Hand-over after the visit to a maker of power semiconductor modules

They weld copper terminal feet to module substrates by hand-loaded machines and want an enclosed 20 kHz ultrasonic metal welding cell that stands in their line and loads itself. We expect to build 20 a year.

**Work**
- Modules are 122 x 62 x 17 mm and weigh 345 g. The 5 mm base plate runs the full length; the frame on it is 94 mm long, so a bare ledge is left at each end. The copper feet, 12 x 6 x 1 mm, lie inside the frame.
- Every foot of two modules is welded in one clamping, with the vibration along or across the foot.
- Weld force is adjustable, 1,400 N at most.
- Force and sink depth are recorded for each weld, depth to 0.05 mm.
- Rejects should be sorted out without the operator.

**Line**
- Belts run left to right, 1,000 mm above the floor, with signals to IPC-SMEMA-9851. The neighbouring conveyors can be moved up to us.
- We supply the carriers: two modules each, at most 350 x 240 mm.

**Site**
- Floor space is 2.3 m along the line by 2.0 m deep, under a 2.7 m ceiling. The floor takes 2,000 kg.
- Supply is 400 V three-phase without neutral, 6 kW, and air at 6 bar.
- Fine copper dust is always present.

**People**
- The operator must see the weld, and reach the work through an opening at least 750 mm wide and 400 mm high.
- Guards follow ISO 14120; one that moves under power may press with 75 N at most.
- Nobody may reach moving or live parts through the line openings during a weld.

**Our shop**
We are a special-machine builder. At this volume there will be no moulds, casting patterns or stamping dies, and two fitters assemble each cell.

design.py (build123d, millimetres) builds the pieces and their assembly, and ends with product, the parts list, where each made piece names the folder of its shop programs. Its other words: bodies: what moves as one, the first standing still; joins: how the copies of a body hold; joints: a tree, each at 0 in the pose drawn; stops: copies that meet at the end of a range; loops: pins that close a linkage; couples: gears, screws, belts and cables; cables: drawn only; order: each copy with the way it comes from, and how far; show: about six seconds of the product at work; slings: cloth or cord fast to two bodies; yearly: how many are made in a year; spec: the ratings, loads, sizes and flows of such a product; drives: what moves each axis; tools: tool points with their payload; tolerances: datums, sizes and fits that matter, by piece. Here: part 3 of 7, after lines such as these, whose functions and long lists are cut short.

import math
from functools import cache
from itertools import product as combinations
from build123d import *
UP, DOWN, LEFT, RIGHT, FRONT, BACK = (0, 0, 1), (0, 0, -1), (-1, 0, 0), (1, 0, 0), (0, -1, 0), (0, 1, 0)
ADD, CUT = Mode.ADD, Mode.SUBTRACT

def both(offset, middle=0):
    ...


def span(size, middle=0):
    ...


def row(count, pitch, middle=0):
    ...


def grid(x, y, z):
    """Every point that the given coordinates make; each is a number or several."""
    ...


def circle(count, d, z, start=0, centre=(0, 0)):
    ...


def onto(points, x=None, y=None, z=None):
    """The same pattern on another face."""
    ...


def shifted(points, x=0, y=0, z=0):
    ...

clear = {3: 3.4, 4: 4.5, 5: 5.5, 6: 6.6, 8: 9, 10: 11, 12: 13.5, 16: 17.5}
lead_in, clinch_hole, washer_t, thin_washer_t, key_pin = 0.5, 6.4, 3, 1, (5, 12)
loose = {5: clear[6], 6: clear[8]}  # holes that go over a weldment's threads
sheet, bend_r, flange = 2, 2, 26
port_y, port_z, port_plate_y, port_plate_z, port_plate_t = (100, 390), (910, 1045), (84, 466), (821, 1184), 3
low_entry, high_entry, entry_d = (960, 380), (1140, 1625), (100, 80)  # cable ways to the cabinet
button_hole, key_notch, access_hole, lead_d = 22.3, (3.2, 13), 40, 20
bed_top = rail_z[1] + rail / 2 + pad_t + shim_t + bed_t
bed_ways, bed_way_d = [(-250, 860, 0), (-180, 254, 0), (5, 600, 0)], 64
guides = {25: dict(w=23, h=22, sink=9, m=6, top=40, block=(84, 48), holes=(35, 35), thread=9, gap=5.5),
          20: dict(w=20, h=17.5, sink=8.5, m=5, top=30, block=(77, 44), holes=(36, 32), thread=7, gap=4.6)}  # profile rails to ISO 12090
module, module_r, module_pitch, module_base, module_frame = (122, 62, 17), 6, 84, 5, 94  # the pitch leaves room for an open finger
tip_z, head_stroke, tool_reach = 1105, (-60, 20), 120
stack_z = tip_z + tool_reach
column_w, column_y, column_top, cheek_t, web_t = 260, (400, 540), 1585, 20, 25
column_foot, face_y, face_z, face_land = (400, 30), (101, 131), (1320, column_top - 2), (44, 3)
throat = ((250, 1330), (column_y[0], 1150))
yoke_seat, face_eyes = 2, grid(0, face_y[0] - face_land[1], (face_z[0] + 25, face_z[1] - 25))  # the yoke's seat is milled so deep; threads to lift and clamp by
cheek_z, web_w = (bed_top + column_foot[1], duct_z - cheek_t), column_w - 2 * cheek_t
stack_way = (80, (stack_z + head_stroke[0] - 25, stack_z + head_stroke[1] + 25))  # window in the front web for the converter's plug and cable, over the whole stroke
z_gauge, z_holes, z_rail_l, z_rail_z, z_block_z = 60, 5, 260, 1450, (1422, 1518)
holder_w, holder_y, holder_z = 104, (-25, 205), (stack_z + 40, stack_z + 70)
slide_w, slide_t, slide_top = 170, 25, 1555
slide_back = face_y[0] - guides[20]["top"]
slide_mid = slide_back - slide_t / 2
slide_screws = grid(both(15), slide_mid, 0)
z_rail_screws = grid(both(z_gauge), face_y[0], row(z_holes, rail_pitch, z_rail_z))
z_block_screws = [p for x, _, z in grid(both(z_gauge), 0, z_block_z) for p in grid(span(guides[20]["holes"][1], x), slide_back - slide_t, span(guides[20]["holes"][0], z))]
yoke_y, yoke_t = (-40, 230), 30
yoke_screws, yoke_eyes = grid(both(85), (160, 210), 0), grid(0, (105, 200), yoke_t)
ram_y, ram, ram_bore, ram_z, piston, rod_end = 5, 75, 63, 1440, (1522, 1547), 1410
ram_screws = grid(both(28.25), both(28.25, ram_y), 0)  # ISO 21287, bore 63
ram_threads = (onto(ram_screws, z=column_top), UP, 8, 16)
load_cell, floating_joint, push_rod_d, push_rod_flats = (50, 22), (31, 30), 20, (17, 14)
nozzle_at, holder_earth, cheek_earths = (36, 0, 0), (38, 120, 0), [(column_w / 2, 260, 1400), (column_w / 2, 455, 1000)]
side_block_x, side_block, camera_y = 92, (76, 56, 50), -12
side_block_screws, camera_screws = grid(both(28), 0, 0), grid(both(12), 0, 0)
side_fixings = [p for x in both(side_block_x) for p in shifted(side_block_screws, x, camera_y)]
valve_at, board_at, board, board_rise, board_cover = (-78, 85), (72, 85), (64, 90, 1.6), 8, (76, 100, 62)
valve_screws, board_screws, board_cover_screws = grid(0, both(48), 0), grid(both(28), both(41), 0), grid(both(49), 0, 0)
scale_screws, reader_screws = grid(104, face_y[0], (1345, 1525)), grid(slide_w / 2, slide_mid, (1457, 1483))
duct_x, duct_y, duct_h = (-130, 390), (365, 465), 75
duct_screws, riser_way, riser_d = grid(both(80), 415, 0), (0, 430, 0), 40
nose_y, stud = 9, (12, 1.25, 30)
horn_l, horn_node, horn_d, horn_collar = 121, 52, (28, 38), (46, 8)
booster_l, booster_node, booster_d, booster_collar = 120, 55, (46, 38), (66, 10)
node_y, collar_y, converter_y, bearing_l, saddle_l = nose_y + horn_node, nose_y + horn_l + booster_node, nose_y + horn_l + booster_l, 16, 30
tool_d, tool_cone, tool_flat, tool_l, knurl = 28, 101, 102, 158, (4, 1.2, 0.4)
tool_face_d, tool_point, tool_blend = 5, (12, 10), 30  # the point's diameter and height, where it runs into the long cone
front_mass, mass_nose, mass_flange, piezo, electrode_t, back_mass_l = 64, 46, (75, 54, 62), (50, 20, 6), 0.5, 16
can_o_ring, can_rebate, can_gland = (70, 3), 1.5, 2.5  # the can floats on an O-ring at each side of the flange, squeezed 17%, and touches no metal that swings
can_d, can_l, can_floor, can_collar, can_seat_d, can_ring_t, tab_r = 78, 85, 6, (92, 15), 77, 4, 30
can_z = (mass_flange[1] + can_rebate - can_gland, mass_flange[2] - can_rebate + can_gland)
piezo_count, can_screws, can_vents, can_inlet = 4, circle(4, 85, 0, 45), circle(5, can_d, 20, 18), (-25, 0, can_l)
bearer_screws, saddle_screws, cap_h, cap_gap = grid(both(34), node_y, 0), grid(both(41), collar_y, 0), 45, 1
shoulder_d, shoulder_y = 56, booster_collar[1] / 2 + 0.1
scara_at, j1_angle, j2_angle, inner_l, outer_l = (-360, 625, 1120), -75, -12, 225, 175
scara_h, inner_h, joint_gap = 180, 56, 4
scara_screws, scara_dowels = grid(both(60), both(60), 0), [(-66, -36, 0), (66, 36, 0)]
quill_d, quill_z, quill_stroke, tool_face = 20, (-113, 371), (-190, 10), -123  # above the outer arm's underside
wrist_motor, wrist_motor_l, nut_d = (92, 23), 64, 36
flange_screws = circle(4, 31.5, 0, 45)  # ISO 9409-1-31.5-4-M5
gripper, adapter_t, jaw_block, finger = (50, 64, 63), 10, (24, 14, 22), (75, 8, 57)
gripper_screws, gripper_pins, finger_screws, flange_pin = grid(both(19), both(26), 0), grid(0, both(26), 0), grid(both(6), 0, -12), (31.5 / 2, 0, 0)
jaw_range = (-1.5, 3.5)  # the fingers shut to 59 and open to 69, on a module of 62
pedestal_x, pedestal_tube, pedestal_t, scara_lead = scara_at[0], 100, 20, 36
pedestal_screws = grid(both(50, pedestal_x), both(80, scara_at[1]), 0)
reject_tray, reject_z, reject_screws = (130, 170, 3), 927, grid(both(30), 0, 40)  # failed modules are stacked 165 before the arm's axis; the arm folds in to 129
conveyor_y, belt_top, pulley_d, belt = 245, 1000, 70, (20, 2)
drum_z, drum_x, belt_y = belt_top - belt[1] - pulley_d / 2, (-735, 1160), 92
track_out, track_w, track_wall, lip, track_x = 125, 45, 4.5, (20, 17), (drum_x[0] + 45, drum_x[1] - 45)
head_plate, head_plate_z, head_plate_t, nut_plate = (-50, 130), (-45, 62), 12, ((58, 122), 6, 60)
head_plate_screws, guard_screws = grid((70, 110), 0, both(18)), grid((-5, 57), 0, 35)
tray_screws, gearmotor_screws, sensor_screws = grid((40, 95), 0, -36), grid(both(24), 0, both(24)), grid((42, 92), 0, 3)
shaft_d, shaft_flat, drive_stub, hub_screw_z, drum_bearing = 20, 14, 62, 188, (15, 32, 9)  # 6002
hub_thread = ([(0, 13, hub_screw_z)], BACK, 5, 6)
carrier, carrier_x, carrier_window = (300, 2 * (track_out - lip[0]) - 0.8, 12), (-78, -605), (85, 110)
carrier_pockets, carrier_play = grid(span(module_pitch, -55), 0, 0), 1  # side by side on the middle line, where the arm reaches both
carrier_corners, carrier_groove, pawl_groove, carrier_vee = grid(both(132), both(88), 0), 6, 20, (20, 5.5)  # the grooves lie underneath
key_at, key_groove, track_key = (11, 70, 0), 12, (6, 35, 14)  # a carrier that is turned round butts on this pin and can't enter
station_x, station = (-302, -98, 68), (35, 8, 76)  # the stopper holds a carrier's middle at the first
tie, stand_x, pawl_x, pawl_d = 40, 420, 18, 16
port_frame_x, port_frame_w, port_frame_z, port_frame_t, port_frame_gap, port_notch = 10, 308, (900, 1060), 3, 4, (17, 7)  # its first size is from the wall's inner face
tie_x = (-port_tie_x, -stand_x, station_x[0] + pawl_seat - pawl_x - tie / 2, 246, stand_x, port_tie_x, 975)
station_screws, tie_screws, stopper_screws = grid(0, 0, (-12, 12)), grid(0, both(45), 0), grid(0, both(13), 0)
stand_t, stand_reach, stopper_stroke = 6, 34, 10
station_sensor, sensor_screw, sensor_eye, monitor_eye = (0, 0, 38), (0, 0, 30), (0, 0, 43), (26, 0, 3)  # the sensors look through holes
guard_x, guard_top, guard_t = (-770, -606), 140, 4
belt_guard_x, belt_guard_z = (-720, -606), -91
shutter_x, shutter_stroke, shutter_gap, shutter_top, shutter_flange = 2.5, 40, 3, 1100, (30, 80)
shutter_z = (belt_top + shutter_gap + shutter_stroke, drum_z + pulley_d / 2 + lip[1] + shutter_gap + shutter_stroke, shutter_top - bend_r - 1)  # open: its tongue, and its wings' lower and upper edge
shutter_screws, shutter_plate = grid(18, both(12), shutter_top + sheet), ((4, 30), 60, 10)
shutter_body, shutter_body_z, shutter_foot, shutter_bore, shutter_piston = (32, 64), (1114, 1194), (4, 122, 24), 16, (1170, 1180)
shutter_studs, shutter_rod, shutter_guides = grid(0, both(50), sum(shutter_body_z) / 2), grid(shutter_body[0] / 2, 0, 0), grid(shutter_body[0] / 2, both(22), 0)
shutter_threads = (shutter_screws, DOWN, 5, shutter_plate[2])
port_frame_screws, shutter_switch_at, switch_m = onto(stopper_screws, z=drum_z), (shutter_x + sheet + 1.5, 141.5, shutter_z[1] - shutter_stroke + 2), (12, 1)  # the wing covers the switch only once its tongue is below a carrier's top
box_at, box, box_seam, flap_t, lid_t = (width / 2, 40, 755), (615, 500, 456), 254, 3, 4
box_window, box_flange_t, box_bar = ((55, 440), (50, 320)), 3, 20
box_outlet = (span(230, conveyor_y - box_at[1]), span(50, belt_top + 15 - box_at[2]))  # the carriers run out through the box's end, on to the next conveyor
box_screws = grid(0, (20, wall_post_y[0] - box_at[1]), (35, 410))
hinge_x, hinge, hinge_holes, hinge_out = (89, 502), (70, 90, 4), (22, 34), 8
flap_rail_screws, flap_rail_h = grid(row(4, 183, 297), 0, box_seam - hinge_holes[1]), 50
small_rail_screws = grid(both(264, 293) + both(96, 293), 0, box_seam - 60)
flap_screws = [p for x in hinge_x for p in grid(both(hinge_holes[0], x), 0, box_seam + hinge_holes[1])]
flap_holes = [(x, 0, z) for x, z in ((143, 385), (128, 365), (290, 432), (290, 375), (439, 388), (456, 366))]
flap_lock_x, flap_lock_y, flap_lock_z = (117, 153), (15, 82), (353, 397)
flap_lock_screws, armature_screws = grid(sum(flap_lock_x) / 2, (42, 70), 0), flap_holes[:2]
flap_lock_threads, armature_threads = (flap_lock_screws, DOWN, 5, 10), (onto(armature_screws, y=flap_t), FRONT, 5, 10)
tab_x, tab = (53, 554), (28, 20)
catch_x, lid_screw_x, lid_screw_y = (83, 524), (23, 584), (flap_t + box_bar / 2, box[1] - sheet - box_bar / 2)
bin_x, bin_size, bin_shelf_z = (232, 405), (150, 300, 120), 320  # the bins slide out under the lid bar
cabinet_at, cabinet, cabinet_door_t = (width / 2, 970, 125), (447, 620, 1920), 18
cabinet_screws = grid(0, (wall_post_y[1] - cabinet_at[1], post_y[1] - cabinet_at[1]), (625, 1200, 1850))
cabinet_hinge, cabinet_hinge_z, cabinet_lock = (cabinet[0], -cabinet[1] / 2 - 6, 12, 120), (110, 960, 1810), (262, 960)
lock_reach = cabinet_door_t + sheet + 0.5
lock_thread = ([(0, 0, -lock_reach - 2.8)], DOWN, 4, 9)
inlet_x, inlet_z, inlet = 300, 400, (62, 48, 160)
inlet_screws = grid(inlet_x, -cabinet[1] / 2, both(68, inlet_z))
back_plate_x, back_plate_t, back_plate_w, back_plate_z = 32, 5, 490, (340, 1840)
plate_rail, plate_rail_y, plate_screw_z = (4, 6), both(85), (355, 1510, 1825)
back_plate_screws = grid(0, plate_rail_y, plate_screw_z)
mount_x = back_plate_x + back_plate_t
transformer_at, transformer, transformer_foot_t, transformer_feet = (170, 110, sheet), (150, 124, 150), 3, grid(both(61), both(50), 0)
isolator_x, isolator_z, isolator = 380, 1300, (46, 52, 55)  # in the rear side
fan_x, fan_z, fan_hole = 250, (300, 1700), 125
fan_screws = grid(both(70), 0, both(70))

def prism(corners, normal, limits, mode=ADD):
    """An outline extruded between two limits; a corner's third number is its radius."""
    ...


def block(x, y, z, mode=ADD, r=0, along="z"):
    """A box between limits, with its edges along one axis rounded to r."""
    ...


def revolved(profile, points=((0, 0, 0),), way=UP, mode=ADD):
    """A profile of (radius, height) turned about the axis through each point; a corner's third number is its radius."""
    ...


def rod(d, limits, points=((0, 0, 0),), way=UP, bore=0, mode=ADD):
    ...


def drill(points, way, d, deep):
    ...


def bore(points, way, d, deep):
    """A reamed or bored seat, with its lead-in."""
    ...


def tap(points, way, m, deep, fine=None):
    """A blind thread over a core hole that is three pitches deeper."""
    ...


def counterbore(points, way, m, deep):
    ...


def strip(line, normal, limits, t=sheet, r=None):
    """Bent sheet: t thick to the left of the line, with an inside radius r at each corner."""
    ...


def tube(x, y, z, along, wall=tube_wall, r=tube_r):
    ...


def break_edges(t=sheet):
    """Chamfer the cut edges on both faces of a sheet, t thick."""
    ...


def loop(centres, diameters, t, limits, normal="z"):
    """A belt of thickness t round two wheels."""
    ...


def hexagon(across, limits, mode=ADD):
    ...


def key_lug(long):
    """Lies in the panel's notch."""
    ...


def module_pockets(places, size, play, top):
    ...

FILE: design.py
def make_front_web():
    """Shuts the column's box from the foot up to the throat rib."""
    with BuildPart() as part:
        block(span(web_w), (0, web_t), (0, throat[0][1] - cheek_z[0]))
        block(span(stack_way[0]), (0, web_t), [z - cheek_z[0] for z in stack_way[1]], CUT, 20, "y")
    return part.part


def make_throat_rib():
    with BuildPart() as part:
        block(span(web_w), (face_y[1], column_y[1] - web_t), (0, web_t))
        drill(shifted([riser_way], 0, 30, web_t), UP, 60, web_t)
    return part.part


def make_column_top():
    with BuildPart() as part:
        block(span(column_w), (face_y[1], column_y[1]), (-cheek_t, 0))
        block(span(column_w), (face_y[1], yoke_y[1] + 5), (-yoke_seat, 0), CUT)
        drill(yoke_screws, UP, 12, cheek_t)
        drill(duct_screws, UP, 5, cheek_t)
        drill([riser_way], UP, riser_d, cheek_t)
    return part.part


def make_face_plate():
    with BuildPart() as part:
        block(span(column_w), face_y, face_z)
        block((guides[20]["w"] / 2 - z_gauge, face_land[0]), (face_y[0] - face_land[1], face_y[0]), face_z)  # the left rail lies against it, and the right one is set by the slide
        tap(z_rail_screws, FRONT, 5, 13)
        tap(scale_screws, FRONT, 4, 12)
        drill(face_eyes, FRONT, 8, face_y[1] - face_y[0] + face_land[1])
    return part.part


def make_duct():
    with BuildPart() as part:
        strip([(duct_y[0], duct_h), (duct_y[0], 0), (duct_y[1], 0), (duct_y[1], duct_h)], "x", duct_x)
        drill(onto(duct_screws, z=sheet), UP, clear[5], sheet)
        drill(onto([riser_way], z=sheet), UP, riser_d, sheet)
        block((30, 120), (duct_y[0], duct_y[0] + sheet), (32, duct_h + 9), CUT, 8, "y")
    return part.part


# ======== Weld head
def make_yoke():
    with BuildPart() as part:
        block(span(column_w), yoke_y, (0, yoke_t), r=6)
        counterbore(onto(yoke_screws, z=yoke_t), UP, 12, yoke_t)
        counterbore(onto(ram_screws, z=yoke_t), UP, 8, yoke_t)
        counterbore(onto(side_fixings, z=yoke_t), UP, 6, yoke_t)
        drill([(0, slide_mid, yoke_t)], UP, clear[10], yoke_t)
        drill(yoke_eyes, UP, 8, yoke_t)  # threads for lifting eyes
        tap(shifted(valve_screws, *valve_at, yoke_t) + shifted(board_cover_screws, *board_at, yoke_t), UP, 4, 10)
        tap(shifted(board_screws, *board_at, yoke_t), UP, 3, 8)
    return part.part


def make_head_slide():
    with BuildPart() as part:
        block(span(slide_w), (slide_back - slide_t, slide_back), (holder_z[1], slide_top), r=4, along="y")
        counterbore(z_block_screws, FRONT, 5, slide_t)
        tap(onto(slide_screws, z=holder_z[1]), DOWN, 8, 17)
        tap([(0, slide_mid, slide_top)], UP, 10, 20)
        tap(reader_screws, RIGHT, 4, 11)
    return part.part


def make_stack_holder():
    t = holder_z[1] - holder_z[0]
    with BuildPart() as part:
        block(span(holder_w), holder_y, (0, t), r=6)
        counterbore(slide_screws, DOWN, 8, t)
        counterbore([(0, ram_y, 0)], DOWN, 12, t)
        tap(bearer_screws, DOWN, 6, 15)
        tap([nozzle_at], DOWN, 5, 9)
        tap([holder_earth], DOWN, 6, 10)
        counterbore(onto(saddle_screws, z=t), UP, 6, t)
    return part.part


def make_counter_bearing():
    """Bears on the sonotrode's nodal collar; the stack's axis is at the origin."""
    top = holder_z[0] - stack_z
    with BuildPart() as part:
        block(span(90), span(bearing_l), (8, top), r=2, along="y")
        rod(horn_collar[0], span(bearing_l), way=BACK, mode=CUT)
        drill(onto(bearer_screws, y=0, z=top), UP, clear[6], top)
    return part.part


def collar_seat(side):
    """The booster's collar lies between a shoulder of the saddle behind it (1) and one of the cap before it (-1)."""
    rod(shoulder_d, span(saddle_l), way=BACK, mode=CUT)
    rod(booster_collar[0], sorted((side * shoulder_y, -side * saddle_l / 2)), way=BACK, mode=CUT)


def make_stack_saddle():
    top = holder_z[0] - stack_z
    with BuildPart() as part:
        block(span(holder_w), span(saddle_l), (cap_gap / 2, top))
        collar_seat(1)
        bore([(0, 0, top)], UP, key_pin[0], top - shoulder_d / 2)
        tap(onto(saddle_screws, y=0, z=top), UP, 6, 13)
        tap(onto(saddle_screws, y=0, z=cap_gap / 2), DOWN, 8, 15)
    return part.part


def make_stack_cap():
    with BuildPart() as part:
        block(span(holder_w), span(saddle_l), (-cap_h, -cap_gap / 2))
        collar_seat(-1)
        counterbore(onto(saddle_screws, y=0, z=-cap_h), DOWN, 8, cap_h)
    return part.part


def make_ram():
    with BuildPart() as part:
        block(span(ram), span(ram, ram_y), (ram_z, column_top), r=5)
        rod(ram_bore, (piston[0] + head_stroke[0] - 2, piston[1] + head_stroke[1]), [(0, ram_y, 0)], mode=CUT)
        drill([(0, ram_y, ram_z)], DOWN, push_rod_d + 0.1, 30)
        drill(*ram_threads)
    return part.part


def make_piston():
    with BuildPart() as part:
        revolved([(0, rod_end - 16), (6, rod_end - 16), (6, rod_end), (push_rod_d / 2, rod_end), (push_rod_d / 2, piston[0]), (ram_bore / 2 - 0.05, piston[0]), (ram_bore / 2 - 0.05, piston[1]), (0, piston[1])])
    return part.part


def make_load_cell():
    with BuildPart() as part:
        rod(load_cell[0], (0, load_cell[1]))
        rod(12, (load_cell[1], load_cell[1] + 16))
        drill([(0, 0, 0)], DOWN, 12, 16)
    return part.part


def make_floating_joint():
    d, long = floating_joint
    with BuildPart() as part:
        hexagon(19, (0, 7))
        revolved([(0, 7), (d / 2, 7), (d / 2, long - 8), (9, long - 5), (9, long), (6, long), (6, long + 16), (0, long + 16)])
        drill([(0, 0, 0)], DOWN, 12, 18)
    return part.part


def make_nozzle():
    """Its M5 stud upward from z = 0, its barb toward +y, its mouth toward the tool."""
    with BuildLine() as pipe:
        FilletPolyline((0, 0, -6), (0, 0, -55), (-13, 0, -68), radius=12)
    with BuildPart() as part:
        revolved([(0, -14), (5, -14), (5, 0), (2.5, 0), (2.5, 6), (0, 6)])
        rod(3, (0, 10), [(0, 0, -8)], BACK)
        for d, mode in ((4, ADD), (2, CUT)):
            with BuildSketch(Plane.XY.offset(-6)) as section:
                Circle(d / 2)
            sweep(section.sketch, pipe.wire(), mode=mode)
        drill([(0, 10, -8)], BACK, 1.8, 10)
    return part.part


def make_push_rod():
    length = rod_end - holder_z[1] - load_cell[1] - floating_joint[1]
    with BuildPart() as part:
        revolved([(0, 0), (push_rod_d / 2 - 1, 0), (push_rod_d / 2, 1), (push_rod_d / 2, length - 1), (push_rod_d / 2 - 1, length), (0, length)])
        tap([(0, 0, 0)], DOWN, 12, 20)
        tap([(0, 0, length)], UP, 12, 20)
        for side in (-1, 1):
            block(sorted((side * push_rod_flats[0] / 2, side * push_rod_d)), span(push_rod_d), span(push_rod_flats[1], length / 2), CUT)
    return part.part


def make_camera_mount():
    with BuildPart() as part:
        block(span(side_block[0]), span(side_block[1]), (-side_block[2], 0), r=3)
        tap(side_block_screws, UP, 6, 14)
        counterbore(camera_screws, UP, 4, side_block[2])
    return part.part


def make_regulator():
    with BuildPart() as part:
        block(span(side_block[0]), span(side_block[1]), (-side_block[2], 0), r=3)
        block(span(36), (-side_block[1] / 2, 1 - side_block[1] / 2), (-32, -18), CUT)
        drill(side_block_screws, UP, 6, 14)
    return part.part


def make_camera():
    with BuildPart() as part:
        block(span(56), span(56), (-100, 0), r=4)
        revolved([(0, -100), (17, -100), (17, -122), (11, -126), (11, -205), (0, -205)])
        drill(camera_screws, UP, 4, 7)
    return part.part


def make_ring_light():
    with BuildPart() as part:
        revolved([(11, -190), (20, -190), (20, -205), (36, -212), (36, -245), (26, -245), (11, -215)])
    return part.part


def make_valve_terminal():
    with BuildPart() as part:
        block(span(100), span(110), (0, 4))
        block(span(100), span(80), (4, 28))
        for x in row(4, 24):
            block(span(22, x), span(74), (28, 66), r=2)
        drill(onto(valve_screws, z=4), UP, clear[4], 4)
    return part.part


def make_board(size, holes):
    with BuildPart() as part:
        block(span(size[0]), span(size[1]), (0, size[2]))
        drill(onto(holes, z=size[2]), UP, 3.2, size[2])
    return part.part


def make_head_board():
    return make_board(board, board_screws)


def hat(wide, long, high, t):
    """A cover open at both ends of y, with a foot along each side."""
    half = wide / 2
    strip([(half + 18, t), (half, t), (half, high), (-half, high), (-half, t), (-half - 18, t)], "y", span(long), t)


def make_board_cover():
    wide, long, high = board_cover
    with BuildPart() as part:
        hat(wide, long, high, 1.5)
        strip([(0, high), (-long / 2 - 5, high), (-long / 2 - 5, 2)], "x", span(wide - 9), 1.5)
        drill(onto(board_cover_screws, z=1.5), UP, clear[4], 1.5)
    return part.part


def make_scale():
    with BuildPart() as part:
        block(span(18, scale_screws[0][0]), (face_y[0] - 25, face_y[0]), (scale_screws[0][2] - 10, scale_screws[1][2] + 10), r=2)
        counterbore(shifted(scale_screws, y=-25), FRONT, 4, 25)
    return part.part


def make_scale_reader():
    with BuildPart() as part:
        block((slide_w / 2, slide_w / 2 + 26), (slide_mid - 10, face_y[0] - 25.5), (reader_screws[0][2] - 12, reader_screws[1][2] + 12), r=2, along="x")
        counterbore(shifted(reader_screws, 26), RIGHT, 4, 26)
    return part.part


# ======== Ultrasonic stack; each member along z from its front face
def stud_holes(front, back):
    for z, way in ((front, DOWN), (back, UP)):
        if z is not None:
            tap([(0, 0, z)], way, stud[0], stud[2] / 2 + 3, stud[1])


def spanner_holes(d, z):
    for way in (LEFT, RIGHT):
        drill([(way[0] * d / 2, 0, z)], way, 6, 6)


def make_welding_tool():
    count, step, deep = knurl
    with BuildPart() as part:
        revolved([(0, 0), (tool_face_d / 2, 0), (tool_point[0] / 2, tool_point[1], tool_blend), (tool_d / 2, tool_cone), (tool_d / 2, tool_l - 1), (tool_d / 2 - 1, tool_l), (0, tool_l)])
        for y in ((nose_y, tool_d), (-tool_d, -nose_y)):
            block(span(tool_d), y, (tool_flat, tool_l + 2), CUT, 1, "x")
        drill([(0, nose_y, tool_reach)], BACK, 10.5, 2 * nose_y)
        for normal in "xy":
            for u in row(count, step):
                prism([(u - deep, 0), (u + deep, 0), (u, deep)], normal, both(tool_face_d), CUT)
    return part.part


def make_sonotrode():
    (front, back), collar, (start, end) = horn_d, horn_collar[0], span(horn_collar[1], horn_node)
    with BuildPart() as part:
        revolved([(0, 0), (front / 2, 0), (front / 2, start - 16), (back / 2, start), (collar / 2, start), (collar / 2, end), (back / 2, end), (back / 2, horn_l), (0, horn_l)])
        tap([(0, 0, 0)], DOWN, 10, 20)
        stud_holes(None, horn_l)
        spanner_holes(back, horn_l - 30)
    return part.part


def make_booster():
    """Steps the swing down to 0.7, and the force up."""
    (front, back), collar, (start, end) = booster_d, booster_collar[0], span(booster_collar[1], booster_node)
    with BuildPart() as part:
        revolved([(0, 0), (front / 2, 0), (front / 2, start), (collar / 2, start), (collar / 2, end), (front / 2, end), (back / 2, end + 10), (back / 2, booster_l), (0, booster_l)])
        stud_holes(0, booster_l)
        spanner_holes(back, booster_l - 30)
        drill([(0, -collar / 2, booster_node)], FRONT, key_pin[0] + 0.1, 6)  # for the saddle's pin, drilled once the stack is drawn tight
    return part.part


def make_front_mass():
    (d, start, end), seat = mass_flange, can_o_ring[0] / 2
    rim = [(seat, start), (seat, start + can_rebate), (d / 2, start + can_rebate), (d / 2, end - can_rebate), (seat, end - can_rebate), (seat, end)]
    with BuildPart() as part:
        revolved([(0, 0), (mass_nose / 2, 0), (mass_nose / 2, start - 16), (piezo[0] / 2 + 3, start), *rim, (piezo[0] / 2, end), (piezo[0] / 2, front_mass), (0, front_mass)])
        stud_holes(0, None)
        tap([(0, 0, front_mass)], UP, 12, 23)
        spanner_holes(mass_nose, 18)
    return part.part


@cache
def make_electrode():
    with BuildPart() as part:
        rod(piezo[0], (0, electrode_t), bore=piezo[1])
        block((piezo[0] / 2 - 2, tab_r), span(6), (0, electrode_t), r=1)
    return part.part


def make_back_mass():
    with BuildPart() as part:
        revolved([(6.5, 0), (piezo[0] / 2, 0), (piezo[0] / 2, back_mass_l - 1), (piezo[0] / 2 - 1, back_mass_l), (6.5, back_mass_l)])
    return part.part


def make_converter_can():
    (collar, long), seat, inside = can_collar, can_z[1] - can_z[0], can_o_ring[0] / 2
    with BuildPart() as part:
        revolved([(can_seat_d / 2 + lead_in, 0), (collar / 2, 0), (collar / 2, long), (can_d / 2, long), (can_d / 2, can_l - 2), (can_d / 2 - 2, can_l), (8, can_l), (8, can_l - can_floor), (inside, can_l - can_floor),
                  (inside, seat), (can_seat_d / 2, seat), (can_seat_d / 2, lead_in)])
        drill([can_inlet], UP, 5, can_floor)  # cooling air comes in behind, and leaves past the rings
        for x, y, z in can_vents:
            drill([(x, y, z)], (x, y, 0), 6.6, 7)
        tap(can_screws, DOWN, 3, 11.5)
    return part.part


def make_can_ring():
    with BuildPart() as part:
        rod(can_collar[0], (-can_ring_t, 0), bore=can_o_ring[0])
        drill(can_screws, UP, clear[3], can_ring_t)
    return part.part


def make_converter_socket():
    with BuildPart() as part:
        revolved([(0, -6), (8, -6), (8, 0), (11, 0), (11, 4), (8, 4), (8, 14), (0, 14)])
    return part.part


# ======== SCARA loader, bought whole
def make_pedestal_foot():
    with BuildPart() as part:
        block(span(140, pedestal_x), span(200, scara_at[1]), (0, pedestal_t), r=8)
        drill(onto(pedestal_screws, z=pedestal_t), UP, clear[12], pedestal_t)
        drill([(pedestal_x, scara_at[1], pedestal_t)], UP, bed_way_d, pedestal_t)
    return part.part


def make_pedestal_tube():
    with BuildPart() as part:
        tube(span(pedestal_tube), span(pedestal_tube), (0, scara_at[2] - bed_top - 2 * pedestal_t), "z", 6, 10)
        drill(shifted(reject_screws, 0, -pedestal_tube / 2, reject_z - bed_top - pedestal_t), FRONT, 5, 6)
    return part.part


def make_reject_tray():
    """Its back on the pedestal's tube at y = 0, its underside at z = 0."""
    wide, reach, t = reject_tray
    with BuildPart() as part:
        strip([(-reach, 20), (-reach, 0), (0, 0), (0, 60)], "x", span(wide), t)
        drill(reject_screws, BACK, loose[5], t)
    return part.part


def make_pedestal_top():
    with BuildPart() as part:
        block(span(160), span(160), (-pedestal_t, 0), r=8)
        drill(scara_screws, UP, 8, pedestal_t)
        bore(scara_dowels, UP, 8, 13)
        drill([(0, 0, 0)], UP, scara_lead, pedestal_t)
    return part.part

def make_arm_base():
    top = scara_h - joint_gap
    with BuildPart() as part:
        block(span(150), span(150), (0, 14), r=14)
        revolved([(0, 14), (64, 14), (60, 30), (60, top - 8), (56, top), (0, top)])
        revolved([(0, 0), (50, 0), (50, top), (0, top)], mode=CUT)
        drill(onto(scara_screws, z=14), UP, clear[8], 14)
        drill(scara_dowels[:1], DOWN, 8.03, 14)
        x, y, _ = scara_dowels[1]
        with BuildSketch(), Locations((x, y)):
            SlotCenterToCenter(1, 8.03, rotation=math.degrees(math.atan2(y, x)))
        extrude(amount=14, mode=CUT)
    return part.part


@cache
def make_arm_gear_case():
    """Joint drive, its output face at z = 0: circular spline in the crossed roller bearing's outer ring."""
    with BuildPart() as part:
        revolved([(26.2, -40), (50, -40), (50, -joint_gap), (36.05, -joint_gap), (36.05, -20), (26.2, -20)])
    return part.part


@cache
def make_arm_gear_output():
    with BuildPart() as part:
        revolved([(8, 0), (8, -14), (25.3, -14), (25.3, -36), (26.1, -36), (26.1, -19.95), (36, -19.95), (36, 0)])
    return part.part


@cache
def make_arm_stator():
    """Windings, rotor bearings and the absolute encoder."""
    with BuildPart() as part:
        revolved([(12.05, -40), (44, -40), (44, -98), (34, -98), (34, -112), (12.05, -112), (12.05, -94), (22.5, -94), (22.5, -48), (12.05, -48)])
    return part.part


@cache
def make_arm_rotor():
    """Hollow shaft with its magnets and the wave generator."""
    with BuildPart() as part:
        revolved([(8, -24), (25.2, -24), (25.2, -35), (12, -35), (12, -48.1), (22, -48.1), (22, -93.9), (12, -93.9), (12, -112), (8, -112)])
    return part.part


def link_outline(z, rear, front, half):
    """A link's plan at one height: round at both ends."""
    with BuildSketch(Plane.XY.offset(z)) as plan:
        with Locations(((rear + front) / 2, 0)):
            SlotOverall(front - rear, 2 * half)
    return plan.sketch


def make_inner_arm():
    with BuildPart() as part:
        extrude(link_outline(0, -56, inner_l + 56, 56), inner_h)
        fillet(part.edges().filter_by(Plane.XY), 10)
        extrude(link_outline(6, -46, inner_l + 46, 46), inner_h - 12, mode=CUT)
        drill([(0, 0, 0)], DOWN, 16, 6)
        drill([(inner_l, 0, inner_h)], UP, 16, 6)
    return part.part


def make_outer_arm():
    x, y = wrist_motor
    with BuildPart() as part:
        loft([link_outline(0, -54, outer_l + 44, 48), link_outline(12, -62, outer_l + 60, 60), link_outline(20, -62, outer_l + 60, 60)], ruled=True)
        rod(54, (-23, 0), [(outer_l, 0, 0)])
        rod(108, (20, 36))
        block((x - 24, x + 24), (-y - 22, -1), (38, 44))
        block((x - 30, x - 24), (-y - 22, y + 22), (20, 108))
        block((x - 24, outer_l + 10), (1, y + 22), (102, 108))
        rod(58, (96, 108), [(outer_l, 0, 0)])
        drill([(0, 0, 36)], UP, 100, 36)
        drill([(outer_l, 0, 108)], UP, 47, 12)
        drill([(outer_l, 0, 20)], UP, 47, 43)
        drill([(x, y, 108), (x, -y, 44)], UP, 12, 6)
    return part.part


def make_arm_cover():
    rows = [(20, -62, 60, 60), (70, -62, 60, 60), (112, -62, 58, 59), (140, -60, 44, 54), (160, -54, 28, 44), (168, -46, 20, 34)]  # height, rear, beyond the quill, half width
    with BuildPart() as part:
        loft([link_outline(z, rear, outer_l + nose, half) for z, rear, nose, half in rows])
        loft([link_outline(z - 3 * (z > 150) - (z == 20), rear + 3, outer_l + nose - 3, half - 3) for z, rear, nose, half in rows], mode=CUT)
        drill([(outer_l, 0, 170)], UP, quill_d + 4, 30)
        drill([(outer_l - 32, -14, 170)], UP, 5, 30)  # for the gripper's hose
    return part.part


@cache
def make_wrist_motor(length):
    """Flange on z = 0, shaft toward -z."""
    with BuildPart() as part:
        block(span(40), span(40), (0, length), r=5)
        drill([(0, 0, 0)], DOWN, 8.1, 10)
        rod(23, (10, length - 20), mode=CUT)
    return part.part


@cache
def make_wrist_rotor(length, pulley):
    with BuildPart() as part:
        rod(22, (10.1, length - 20.1))
        rod(8, (-10, 10.1))
        rod(pulley, (-20, -10))
    return part.part


def make_quill_nut(z, belt_z, pulley):
    with BuildPart() as part:
        rod(nut_d, z, bore=quill_d + 0.06)
        rod(pulley, belt_z, bore=nut_d - 2)
    return part.part


def make_wrist_belt(side, pulleys, z):
    with BuildPart() as part:
        loop([(wrist_motor[0], side * wrist_motor[1]), (outer_l, 0)], pulleys, 1.5, (z[0] + 0.5, z[1] - 0.5))
    return part.part


def make_quill():
    with BuildPart() as part:
        rod(quill_d, quill_z, bore=11)
        rod(36, (168 - quill_stroke[0], quill_z[1]), bore=11)
        rod(40, (tool_face, quill_z[0]), bore=11)
        rod(27, (quill_z[0], -23 - quill_stroke[1]), bore=11)
        drill(onto(flange_screws, z=tool_face), DOWN, 5, 9)
        drill(onto([flange_pin], z=tool_face), DOWN, key_pin[0] + 0.02, 6)
        drill([(0, 0, tool_face)], DOWN, 20, 4)
    return part.part


def make_gripper_adapter():
    with BuildPart() as part:
        block(span(gripper[0]), span(gripper[1]), (-adapter_t, 0), r=5)
        rod(19.96, (0, 3))
        drill([(0, 0, 3)], UP, 11, adapter_t + 3)
        counterbore(onto(flange_screws, z=-adapter_t), DOWN, 5, adapter_t)
        drill(gripper_screws, UP, clear[4], adapter_t)
        bore([flange_pin] + gripper_pins, UP, key_pin[0], adapter_t)
    return part.part


def make_gripper():
    with BuildPart() as part:
        block(span(gripper[0]), span(gripper[1]), (-gripper[2], 0), r=5)
        for side in (-1, 1):
            ends = (module[1] / 2 - 5 - jaw_block[1] + jaw_range[0], module[1] / 2 - 5 + jaw_range[1])
            block(span(jaw_block[0] + 0.1), sorted(side * y for y in ends), (-gripper[2], 6.05 - gripper[2]), CUT)
        drill(gripper_pins, UP, key_pin[0] + 0.03, 6)
        drill([(0, -gripper[1] / 2, -48)], FRONT, 12, 2)
        drill(gripper_screws, UP, 4, 9)
        drill([(0, 0, 0)], UP, 11, 20)
    return part.part


@cache
def make_gripper_jaw():
    """Its outer face at y = 0, the gripper's underside at z = 0."""
    with BuildPart() as part:
        block(span(jaw_block[0]), (5, 5 + jaw_block[1]), (0, 6))
        block(span(jaw_block[0]), (0, jaw_block[1]), (6 - jaw_block[2] - 4, -0.05))
        block(span(jaw_block[0]), (5, jaw_block[1]), (-1, 1))
        drill(finger_screws, FRONT, 4, 10)
    return part.part


@cache
def make_finger():
    wide, t, long = finger
    with BuildPart() as part:
        prism([(-wide / 2, -4, 4), (-wide / 2, -40, 4), (-22, -40, 5), (-22, -long, 2), (22, -long, 2), (22, -40, 5), (wide / 2, -40, 4), (wide / 2, -4, 4)], "y", (-t, 0))
        counterbore(onto(finger_screws, y=-t), FRONT, 4, t)
    return part.part


# ======== Conveyor
def track(hand):
    """The front track for hand 1; its outer face at y = 0. Turned end for end, hand -1 is the rear one."""
    half, wall, length = pulley_d / 2, track_wall, track_x[1] - track_x[0]
    outside = [(0, -half, 1), (track_w, -half, 1), (track_w, half, 1), (lip[0], half), (lip[0], half + lip[1], 2), (0, half + lip[1], 2), (0, 3), (1.2, 3), (1.2, -3), (0, -3)]
    prism(outside, "x", span(length))
    prism([(wall, wall - half), (track_w - wall, wall - half), (track_w - wall, half - wall), (lip[0] - wall, half - wall), (lip[0] - wall, half + lip[1] - wall), (wall, half + lip[1] - wall)], "x", span(length), CUT)

    def along(points):
        return [(hand * (x - sum(track_x) / 2), y, z) for x, y, z in points]

    drill(along(grid(tie_x, 0, 0)), FRONT, 15, wall)
    drill(along(grid(tie_x, track_w, 0)), BACK, clear[8], wall)
    drill(along(shifted(head_plate_screws, drum_x[0]) + [(drum_x[1] - x, y, z) for x, y, z in head_plate_screws]), FRONT, clear[6], wall)
    if hand > 0:
        drill(along([p for x in station_x for p in shifted(station_screws, x)]), FRONT, 4, wall)
        drill(along(grid(station_x, 0, sensor_eye[2])), FRONT, 8, lip[0])


def make_front_track():
    with BuildPart() as part:
        track(1)
    return part.part


def make_rear_track():
    with BuildPart() as part:
        track(-1)
    return part.part


@cache
def make_cross_tie():
    half = track_out - track_w
    with BuildPart() as part:
        block(span(tie), both(half), span(tie))
        for way in (FRONT, BACK):
            tap([(0, way[1] * half, 0)], way, 8, 18)
        counterbore(onto(tie_screws, z=tie / 2), UP, 6, tie)
        tap(onto(stopper_screws, x=tie / 2), RIGHT, 5, 12)
        bore(onto([key_at], z=tie / 2), UP, track_key[0], track_key[2] + 1)
    return part.part


@cache
def make_stand():
    """A Z: its top under the tie at x = 0, its foot toward -x."""
    top, web = drum_z - tie / 2 - bed_top, -stand_reach
    with BuildPart() as part:
        strip([(-2 * stand_reach - 22, 0), (web, 0), (web, top - stand_t), (22, top - stand_t)], "y", span(140), stand_t)
        drill(onto(tie_screws, z=top), UP, 6, stand_t)
        drill(onto(tie_screws, x=-2 * stand_reach, z=stand_t), UP, clear[8], stand_t)
    return part.part


def head_plate_of(hand):
    """Its inner face at y = 0, the shaft at the origin, the track toward hand x."""
    def sided(points, y=-head_plate_t):
        return [(hand * x, y, z) for x, _, z in points]

    block(sorted(hand * x for x in head_plate), (-head_plate_t, 0), head_plate_z, r=6, along="y")
    bore([(0, 0, 0)], BACK, drum_bearing[1], drum_bearing[2] + 0.4)  # end play for the drum
    drill([(0, 0, 0)], BACK, 26, head_plate_t)
    counterbore(sided(head_plate_screws), FRONT, 6, head_plate_t)
    drill(sided(guard_screws + tray_screws + gearmotor_screws), FRONT, 5, head_plate_t)
    drill(sided(sensor_screws), FRONT, 4, head_plate_t)
    drill(sided([monitor_eye]), FRONT, 7, head_plate_t)


@cache
def make_left_head_plate():
    with BuildPart() as part:
        head_plate_of(1)
    return part.part


@cache
def make_right_head_plate():
    with BuildPart() as part:
        head_plate_of(-1)
    return part.part


@cache
def make_nut_plate():
    """Lies inside the track, behind a head plate"""
    with BuildPart() as part:
        block(nut_plate[0], (track_wall, track_wall + nut_plate[1]), span(nut_plate[2]), r=3, along="y")
        drill(onto(head_plate_screws, y=track_wall), FRONT, 6, nut_plate[1])
    return part.part


def drum_shaft(stub):
    """Along z; the pulleys' set screws bear on flats."""
    journal, seat = drum_bearing[0] / 2, track_out + drum_bearing[2]
    half = [(shaft_d / 2 - 0.01, track_out - lead_in), (shaft_d / 2 - lead_in, track_out), (journal, track_out)]
    end = [[(journal, z - lead_in), (journal - lead_in, z), (0, z)] for z in (seat, seat + stub)]
    revolved([(r, -z) for r, z in (half + end[0])[::-1]] + half + end[1])
    for z in both(belt_y):
        block(span(shaft_d), (shaft_d / 2 - 1, shaft_d), span(shaft_flat, z), CUT)


def make_idler_shaft():
    with BuildPart() as part:
        drum_shaft(0)
    return part.part


def make_drive_shaft():
    with BuildPart() as part:
        drum_shaft(drive_stub)
        block(span(shaft_d), (drum_bearing[0] / 2 - 1, shaft_d), span(shaft_flat - 2, hub_screw_z), CUT)
    return part.part


@cache
def make_belt_pulley():
    """Crowned, so that the belt keeps to its middle."""
    half, wide, crown = pulley_d / 2, belt[0] / 2 + 2, 0.3
    with BuildPart() as part:
        revolved([(shaft_d / 2 + lead_in, -wide), (half - 1, -wide), (half - crown, 1 - wide), (half, -4), (half, 4), (half - crown, wide - 1), (half - 1, wide), (shaft_d / 2, wide), (shaft_d / 2, lead_in - wide)])
        drill([(0, half, 0)], BACK, clear[6], 10)
        drill([(0, half, 0)], BACK, 6, half)
    return part.part


@cache
def make_conveyor_belt():
    with BuildPart() as part:
        loop([(x, 0) for x in drum_x], (pulley_d, pulley_d), belt[1], span(belt[0]), "y")
    return part.part


def make_gearmotor():
    """Worm gear motor with a hollow shaft along y, its face at y = 0."""
    with BuildPart() as part:
        block(span(66), (0, 44), (-33, 33), r=6, along="y")
        rod(44, (30, 44), [(0, 26, 0)], DOWN)
        rod(52, (44, 140), [(0, 28, 0)], DOWN)
        drill([(0, 0, 0)], FRONT, 26.1, 44)
        drill(gearmotor_screws, FRONT, clear[5], 44)
    return part.part


def make_hollow_shaft():
    with BuildPart() as part:
        rod(26, (track_out + head_plate_t, hub_screw_z + 7), bore=drum_bearing[0] + 0.02)
        drill(*hub_thread)
    return part.part


@cache
def make_carrier():
    """Once it is let go, the pawl comes up in its window, leaves through the groove, and stops the next one."""
    (x, y), (wide, deep) = (carrier[0] / 2, carrier[1] / 2), carrier_vee
    with BuildPart() as part:
        prism([(-x, -y, 12), (x, -y, 12), (x, -wide / 2), (x - deep, 0, 5), (x, wide / 2), (x, y, 12), (-x, y, 12)], "z", (0, carrier[2]))
        module_pockets(carrier_pockets, module[1::-1], carrier_play, carrier[2])
        drill([(carrier_window[0], 0, carrier[2])], UP, carrier_window[1], carrier[2])
        drill(carrier_corners, DOWN, 10, carrier[2])
        block((-x, carrier_window[0]), span(pawl_groove), (0, carrier_groove), CUT)
        block((-x, x), span(key_groove, key_at[1]), (0, carrier_groove), CUT)
    return part.part


@cache
def make_sensor_bracket():
    wide, t, high = station
    with BuildPart() as part:
        block(span(wide), (-t, 0), (-22, high - 22), r=3, along="y")
        drill(station_screws, BACK, clear[4], t)
        drill([sensor_screw], BACK, 4, t)
        drill([sensor_eye], BACK, 8, t)
    return part.part


@cache
def make_carrier_sensor():
    with BuildPart() as part:
        block(span(28), (-14, 0), span(28), r=3, along="y")
        counterbore([(0, -14, sensor_screw[2] - station_sensor[2])], FRONT, 4, 14)
    return part.part


def make_belt_monitor():
    (a, _, z), (b, _, _) = sensor_screws
    with BuildPart() as part:
        block((a - 50, b + 8), (-6, 0), span(10, z), r=3, along="y")
        block((a - 30, a - 10), (-12, 0), span(14, z), r=3, along="y")
        drill(sensor_screws, BACK, clear[4], 6)
    return part.part


def make_stopper():
    """On the side of a tie, at x = 0."""
    with BuildPart() as part:
        block((0, 2 * pawl_x), span(40), (-24, 32), r=3)
        rod(pawl_d + 0.1, (-12, 32), [(pawl_x, 0, 0)], mode=CUT)
        rod(pawl_d + 3.1, (-12, stopper_stroke - 6), [(pawl_x, 0, 0)], mode=CUT)
        drill(stopper_screws, LEFT, clear[5], 2 * pawl_x)
    return part.part


def make_stopper_pawl():
    with BuildPart() as part:
        rod(pawl_d, (-12, 32), [(pawl_x, 0, 0)])
        rod(pawl_d + 3, (-12, -6), [(pawl_x, 0, 0)])
    return part.part


def make_guard():
    out = track_out + head_plate_t + guard_t
    with BuildPart() as part:
        strip([(out, 22), (out, guard_top), (-out, guard_top), (-out, 22)], "x", guard_x, guard_t, 8)
        for way in (FRONT, BACK):
            drill(shifted(guard_screws, drum_x[0], way[1] * out), way, 6.5, guard_t)
    return part.part


def make_guard_knob():
    with BuildPart() as part:
        revolved([(0, -14), (2.5, -14), (2.5, 0), (8, 0), (8, 8), (21, 11), (21, 20), (17, 23), (0, 23)])
        drill(circle(7, 48, 23), UP, 10, 23)
    return part.part


def make_belt_guard():
    out = track_out + head_plate_t + sheet
    with BuildPart() as part:
        strip([(-out, -26), (-out, belt_guard_z), (out, belt_guard_z), (out, -26)], "x", belt_guard_x)
        for way in (FRONT, BACK):
            drill(shifted(tray_screws, drum_x[0], way[1] * out), way, clear[5], sheet)
    return part.part


def make_code_reader():
    """With its own foot, which lies on the guard at y = 0."""
    with BuildPart() as part:
        block((-14, 82), (0, 3), (24, 80))
        block((16, 84), (0, 36), (70, 108), r=4, along="x")
        prism([(3, 108), (36, 108), (36, 150), (3, 128)], "x", (46, 76))
        drill(guard_screws, FRONT, clear[5], 3)
    return part.part


# ======== Shutters
@cache
def make_shutter():
    """Its tongue comes down between the tracks' lips, and its wings between wall and port frame."""
    tongue, wing, (low, step, high) = track_out - lip[0] - shutter_gap, (port_y[1] - port_y[0]) / 2 + shutter_gap, shutter_z
    half, back = [(tongue, low, 3), (tongue, step), (wing, step, 3), (wing, high, 3)], shutter_x + sheet
    with BuildPart() as part:
        prism(half + [(-y, *rest) for y, *rest in half[::-1]], "x", (shutter_x, back))
        strip([(back, step), (back, shutter_top), (shutter_flange[0], shutter_top)], "y", span(shutter_flange[1]))
        drill(shutter_screws, UP, clear[5], sheet)
    return part.part


@cache
def make_port_frame():
    """Screwed to a cross tie, it closes the port round the tracks and between them."""
    gap, (low, high), out = port_frame_gap, port_frame_z, port_frame_w / 2
    tooth, side, base, notch = track_out - track_w - gap, track_out + gap, drum_z - pulley_d / 2 - belt[1] - gap, span(port_notch[1], drum_z)
    half = [(tooth, belt_top - gap, 2), (tooth, base), (side, base), (side, notch[0], 2), (side + port_notch[0], notch[0], 3), (side + port_notch[0], notch[1], 3), (side, notch[1], 2), (side, high, 3), (out, high, 3), (out, low, 3)]
    with BuildPart() as part:
        prism(half + [(-y, *rest) for y, *rest in half[::-1]], "x", (0, port_frame_t))
        drill(port_frame_screws, LEFT, clear[5], port_frame_t)
        drill(onto([shutter_switch_at], x=0), LEFT, switch_m[0], port_frame_t)
    return part.part


@cache
def make_shutter_cylinder():
    (deep, wide), (low, high), (t, long, foot_h) = shutter_body, shutter_body_z, shutter_foot
    with BuildPart() as part:
        block((0, deep), span(wide), shutter_body_z, r=2)
        block((0, t), span(long), span(foot_h, (low + high) / 2), r=4, along="x")
        rod(shutter_bore, (shutter_piston[0] - shutter_stroke, shutter_piston[1]), shutter_rod, mode=CUT)
        drill(onto(shutter_rod, z=low), DOWN, shutter_bore / 2 + 0.06, shutter_piston[0] - low)
        drill(onto(shutter_guides, z=low), DOWN, 10.06, shutter_piston[1] - low + 2)
        drill(shutter_studs, LEFT, loose[6], t)
    return part.part


@cache
def make_shutter_rod():
    (deep, wide, t), low = shutter_plate, shutter_top + sheet
    with BuildPart() as part:
        block(deep, span(wide), (low, low + t), r=3)
        rod(shutter_bore / 2, (low + t, shutter_piston[0]), shutter_rod)
        rod(shutter_bore - 0.06, shutter_piston, shutter_rod)
        rod(10, (low + t, shutter_piston[1]), shutter_guides)
        drill(*shutter_threads)
    return part.part


@cache
def make_shutter_switch():
    """Its face on z = 0, with its lock nut."""
    nut = port_frame_x + port_frame_t - shutter_switch_at[0]
    with BuildPart() as part:
        rod(switch_m[0], (0, 50))
        hexagon(17, (nut, nut + 4))
    return part.part


# ======== Side box
def make_box_shell():
    with BuildPart() as part:
        strip([(0, box_seam - 1), (0, 0), (box[1], 0), (box[1], box[2])], "x", (box_flange_t, box[0] - sheet))
        break_edges()
        drill(flap_rail_screws + [p for x in hinge_x for p in grid(both(hinge_holes[0], x), 0, box_seam - hinge_holes[1])], FRONT, clear[5], sheet)
        drill(small_rail_screws, FRONT, clear[4], sheet)
    return part.part


def box_side(x):
    prism([(0, 0, 4), (box[1], 0, 4), (box[1], box[2]), (flap_t, box[2]), (flap_t, box_seam - 1), (0, box_seam - 1)], "x", x)


def make_box_end():
    with BuildPart() as part:
        box_side((0, sheet))
        block((0, sheet), *box_outlet, CUT, 6, "x")
        break_edges()
    return part.part


def make_box_flange():
    with BuildPart() as part:
        box_side((0, box_flange_t))
        block((0, box_flange_t), *box_window, CUT, 10, "x")
        drill(box_screws, LEFT, loose[6], box_flange_t)
    return part.part


@cache
def make_lid_bar():
    with BuildPart() as part:
        block((box_flange_t, box[0] - sheet), span(box_bar), (-box_bar / 2, 0))
        drill(grid(catch_x + lid_screw_x, 0, 0), UP, 5, box_bar / 2)
    return part.part


def make_flap_rail():
    z = box_seam - hinge_holes[1]
    with BuildPart() as part:
        block((12, box[0] - 24), (0, box_bar / 2), (box_bar / 2 - flap_rail_h, box_bar / 2))
        drill(shifted(small_rail_screws, z=-z), FRONT, 4, box_bar / 2)
        drill(onto(flap_rail_screws + [p for x in hinge_x for p in grid(both(hinge_holes[0], x), 0, z)], z=0), FRONT, 5, box_bar / 2)
    return part.part


def make_bin_shelf():
    with BuildPart() as part:
        strip([(flange, -12), (flange, 0), (360, 0), (360, 20)], "x", (box_flange_t, box[0] - sheet))
        drill(flap_lock_screws, DOWN, clear[5], sheet)
    return part.part


@cache
def make_bin():
    wide, long, high = bin_size
    with BuildPart() as part:
        prism([(30, 0), (long, 0), (long, high), (90, high), (0, high / 2)], "x", span(wide))
        prism([(32, 3), (long - 3, 3), (long - 3, high + 1), (4, high + 1), (4, high / 2)], "x", span(wide - 6), CUT)
    return part.part


def make_box_lid():
    with BuildPart() as part:
        block((0, box[0]), (flap_t, box[1]), (0, lid_t), r=3)
        drill(grid(lid_screw_x, lid_screw_y, lid_t), UP, loose[5], lid_t)
    return part.part


def make_flap():
    corners = [(box[0] - 6, box_seam + 1), (box[0] - 6, box[2], 3)]
    for left, right in (span(tab[0], x) for x in tab_x[::-1]):  # finger tabs, clear above the lid
        corners += [(right, box[2]), (right, box[2] + tab[1], 3), (left, box[2] + tab[1], 3), (left, box[2])]
    with BuildPart() as part:
        prism(corners + [(4, box[2], 3), (4, box_seam + 1)], "y", (0, flap_t))
        break_edges(flap_t)
        drill(flap_screws, FRONT, clinch_hole, flap_t)
        drill(flap_holes, FRONT, 6, flap_t)
    return part.part


@cache
def make_flap_catch():
    """Hangs under the lid bar."""
    with BuildPart() as part:
        block(span(30), (-box_bar / 2, 12), (-12, 0), r=2)
        counterbore([(0, 0, -12)], DOWN, 5, 12)
    return part.part


def make_flap_lock():
    """Stands on the shelf, beside the bins."""
    with BuildPart() as part:
        block(flap_lock_x, flap_lock_y, (0, flap_lock_z[1] - bin_shelf_z - sheet), r=3, along="y")
        drill(*flap_lock_threads)
    return part.part


def make_armature():
    with BuildPart() as part:
        block(flap_lock_x, (flap_t, flap_lock_y[0]), flap_lock_z, r=3, along="y")
        drill(*armature_threads)
    return part.part


@cache
def make_hinge_leaf(side):
    """The pin lies along x through the origin. Side -1 has the outer knuckles and the pin, side 1 the middle knuckle."""
    wide, high, t = hinge
    knuckles = [(-wide / 2, -12.1), (12.1, wide / 2)] if side < 0 else [(-12, 12)]
    with BuildPart() as part:
        block(span(wide), (hinge_out - t, hinge_out), sorted((side * (hinge_out + 0.5), side * high / 2)), r=3, along="y")
        for x in knuckles:
            rod(2 * hinge_out - 1, x, way=RIGHT)
            block(x, (hinge_out - t, hinge_out - 1), sorted((0, side * 12)))
        rod(5 if side < 0 else 5.1, span(wide), way=RIGHT, mode=ADD if side < 0 else CUT)
        drill(grid(both(hinge_holes[0]), hinge_out, side * hinge_holes[1]), BACK, clear[5], t)
    return part.part


# ======== Control cabinet
def make_cabinet_shell():
    deep, half, z = cabinet[0], cabinet[1] / 2, (sheet, cabinet[2] - sheet)
    with BuildPart() as part:
        strip([(deep, half - flange), (deep, half), (0, half), (0, -half), (deep, -half), (deep, flange - half)], "z", z)
        drill(cabinet_screws, LEFT, loose[6], sheet)
        for (y, high), d in zip((low_entry, high_entry), entry_d):
            drill([(0, y - cabinet_at[1], high - cabinet_at[2])], LEFT, d, sheet)
        drill(inlet_screws, FRONT, clinch_hole, sheet)
        drill([(inlet_x, -half, inlet_z)], FRONT, 36, sheet)
        drill([(isolator_x, half, isolator_z)], BACK, button_hole, sheet)
        block(span(key_notch[0], isolator_x), (half - sheet, half), (isolator_z - key_notch[1], isolator_z), CUT)
        for high in fan_z:
            block(span(fan_hole, fan_x), (half - sheet, half), span(fan_hole, high), CUT, 4, "y")
            drill(shifted(fan_screws, fan_x, half, high), BACK, clinch_hole, sheet)
    return part.part


@cache
def make_cabinet_lid():
    """The top, with its face at z = 0; turned over, the bottom."""
    deep, half = cabinet[0], cabinet[1] / 2
    with BuildPart() as part:
        block((0, deep - sheet - bend_r - 1), both(half), (-sheet, 0), r=4)
        strip([(deep, -flange), (deep, 0), (deep - 40, 0)], "y", both(half - flange - 1))
        break_edges()
    return part.part


def make_cabinet_door():
    half, z = cabinet[1] / 2 - 2, (2, cabinet[2] - 2)
    t, corner = cabinet_door_t, sheet + bend_r + 1
    with BuildPart() as part:
        strip([(0, -half), (t, -half), (t, half), (0, half)], "z", (z[0] + corner, z[1] - corner))
        strip([(0, z[0]), (t, z[0]), (t, z[1]), (0, z[1])], "y", both(half - corner))
        break_edges()
        drill([(t, *cabinet_lock)], RIGHT, button_hole, sheet)
        block((t - sheet, t), (cabinet_lock[0], cabinet_lock[0] + key_notch[1]), span(key_notch[0], cabinet_lock[1]), CUT)
    return part.part


@cache
def make_door_hinge(side):
    """Weld-on lift-off hinge about z: side -1 carries the pin and lies on the shell, side 1 lies on the door."""
    d, half = cabinet_hinge[2], cabinet_hinge[3] / 2
    with BuildPart() as part:
        rod(d - 1, sorted((0, side * half)))
        block(sorted((side * 2, side * (24 if side < 0 else 14))), (1, 6 if side < 0 else 8), sorted((side * 1, side * half)))
        rod(6 if side < 0 else 6.1, (0, 25 if side < 0 else 26), mode=ADD if side < 0 else CUT)
    return part.part


def make_cabinet_lock():
    with BuildPart() as part:
        revolved([(4.05, -18), (11, -18), (11, 0), (14, 0), (14, 3), (12, 5), (4.05, 5)])
        key_lug(sheet)
    return part.part


def make_lock_insert():
    with BuildPart() as part:
        rod(8, (-lock_reach, 5))
        block(span(5.6), span(5.6), (-lock_reach - 2.8, -lock_reach))
        drill(*lock_thread)
    return part.part


def make_lock_cam():
    """Drawn unlocked; a quarter turn brings it behind the shell's flange."""
    with BuildPart() as part:
        block((-8, 36), span(16), (-lock_reach - 3, -lock_reach), r=4)
        block(span(5.7), span(5.7), (-lock_reach - 3, -lock_reach), CUT)
    return part.part


def make_inlet():
    """Supply connector; its back at y = 0."""
    wide, deep, high = inlet
    with BuildPart() as part:
        block(span(wide), (-5, 0), span(high), r=4, along="y")
        block(span(wide), (-deep, -5), span(high - 44), r=4, along="y")
        drill(onto(shifted(inlet_screws, -inlet_x, 0, -inlet_z), y=0), BACK, clear[5], 5)
    return part.part


def make_isolator():
    """The shell's outer face at z = 0."""
    with BuildPart() as part:
        block(span(isolator[0]), span(isolator[1]), (-sheet - isolator[2], -sheet), r=3)
        rod(22, (-sheet, 8))
        block(span(key_notch[0] - 0.2), (10, key_notch[1] - 0.2), (-sheet, -0.2))
    return part.part


def make_isolator_handle():
    with BuildPart() as part:
        block(span(66), span(66), (0, 12), r=5)
        rod(54, (12, 20))
        block(span(54), span(12), (20, 36), r=4)
        drill([(0, 0, 0)], DOWN, 22, 9)
    return part.part


def make_transformer():
    """Foot, core, windings and terminal block."""
    (wide, deep, high), t = transformer, transformer_foot_t
    with BuildPart() as part:
        block(span(wide), span(deep), (0, t), r=4)
        block(span(wide), span(72), (t, high - 22), r=2, along="y")
        block(span(96), span(deep), (28, high - 47), r=12)
        block(span(100), span(36), (high - 22, high), r=2)
        drill(transformer_feet, DOWN, loose[6], t)
    return part.part


def make_filter(fan):
    """Its back on the shell at y = 0."""
    with BuildPart() as part:
        block(span(160), (0, 6), span(160), r=6, along="y")
        block(span(fan_hole - 1), (-55 if fan else -14, 0), span(fan_hole - 1), r=5, along="y")
        for z in row(9, 13):
            block(span(112), (-6, 6), span(7, z), CUT)
        drill([(0, -4, 0)], BACK, 112, 55)
        drill(fan_screws, FRONT, clear[5], 6)
    return part.part


@cache
def make_plate_rail():
    with BuildPart() as part:
        tube((sheet, back_plate_x), span(back_plate_x - sheet), back_plate_z, "z", *plate_rail)
    return part.part


def on_plate(points, y, z):
    """From a device's back (x across, y up) to the mounting plate."""
    return [(mount_x, y + u, z + v) for u, v, _ in points]


def make_mounting_plate():
    with BuildPart() as part:
        block((back_plate_x, mount_x), span(back_plate_w), back_plate_z, r=5, along="x")
        drill(onto(back_plate_screws, x=mount_x), RIGHT, loose[6], back_plate_t)
        drill([(mount_x, high_entry[0] - cabinet_at[1], high_entry[1] - cabinet_at[2])], RIGHT, entry_d[1] + 10, back_plate_t)
        drill([p for group in plate_fixings().values() for p in group], RIGHT, 5, back_plate_t)
    return part.part
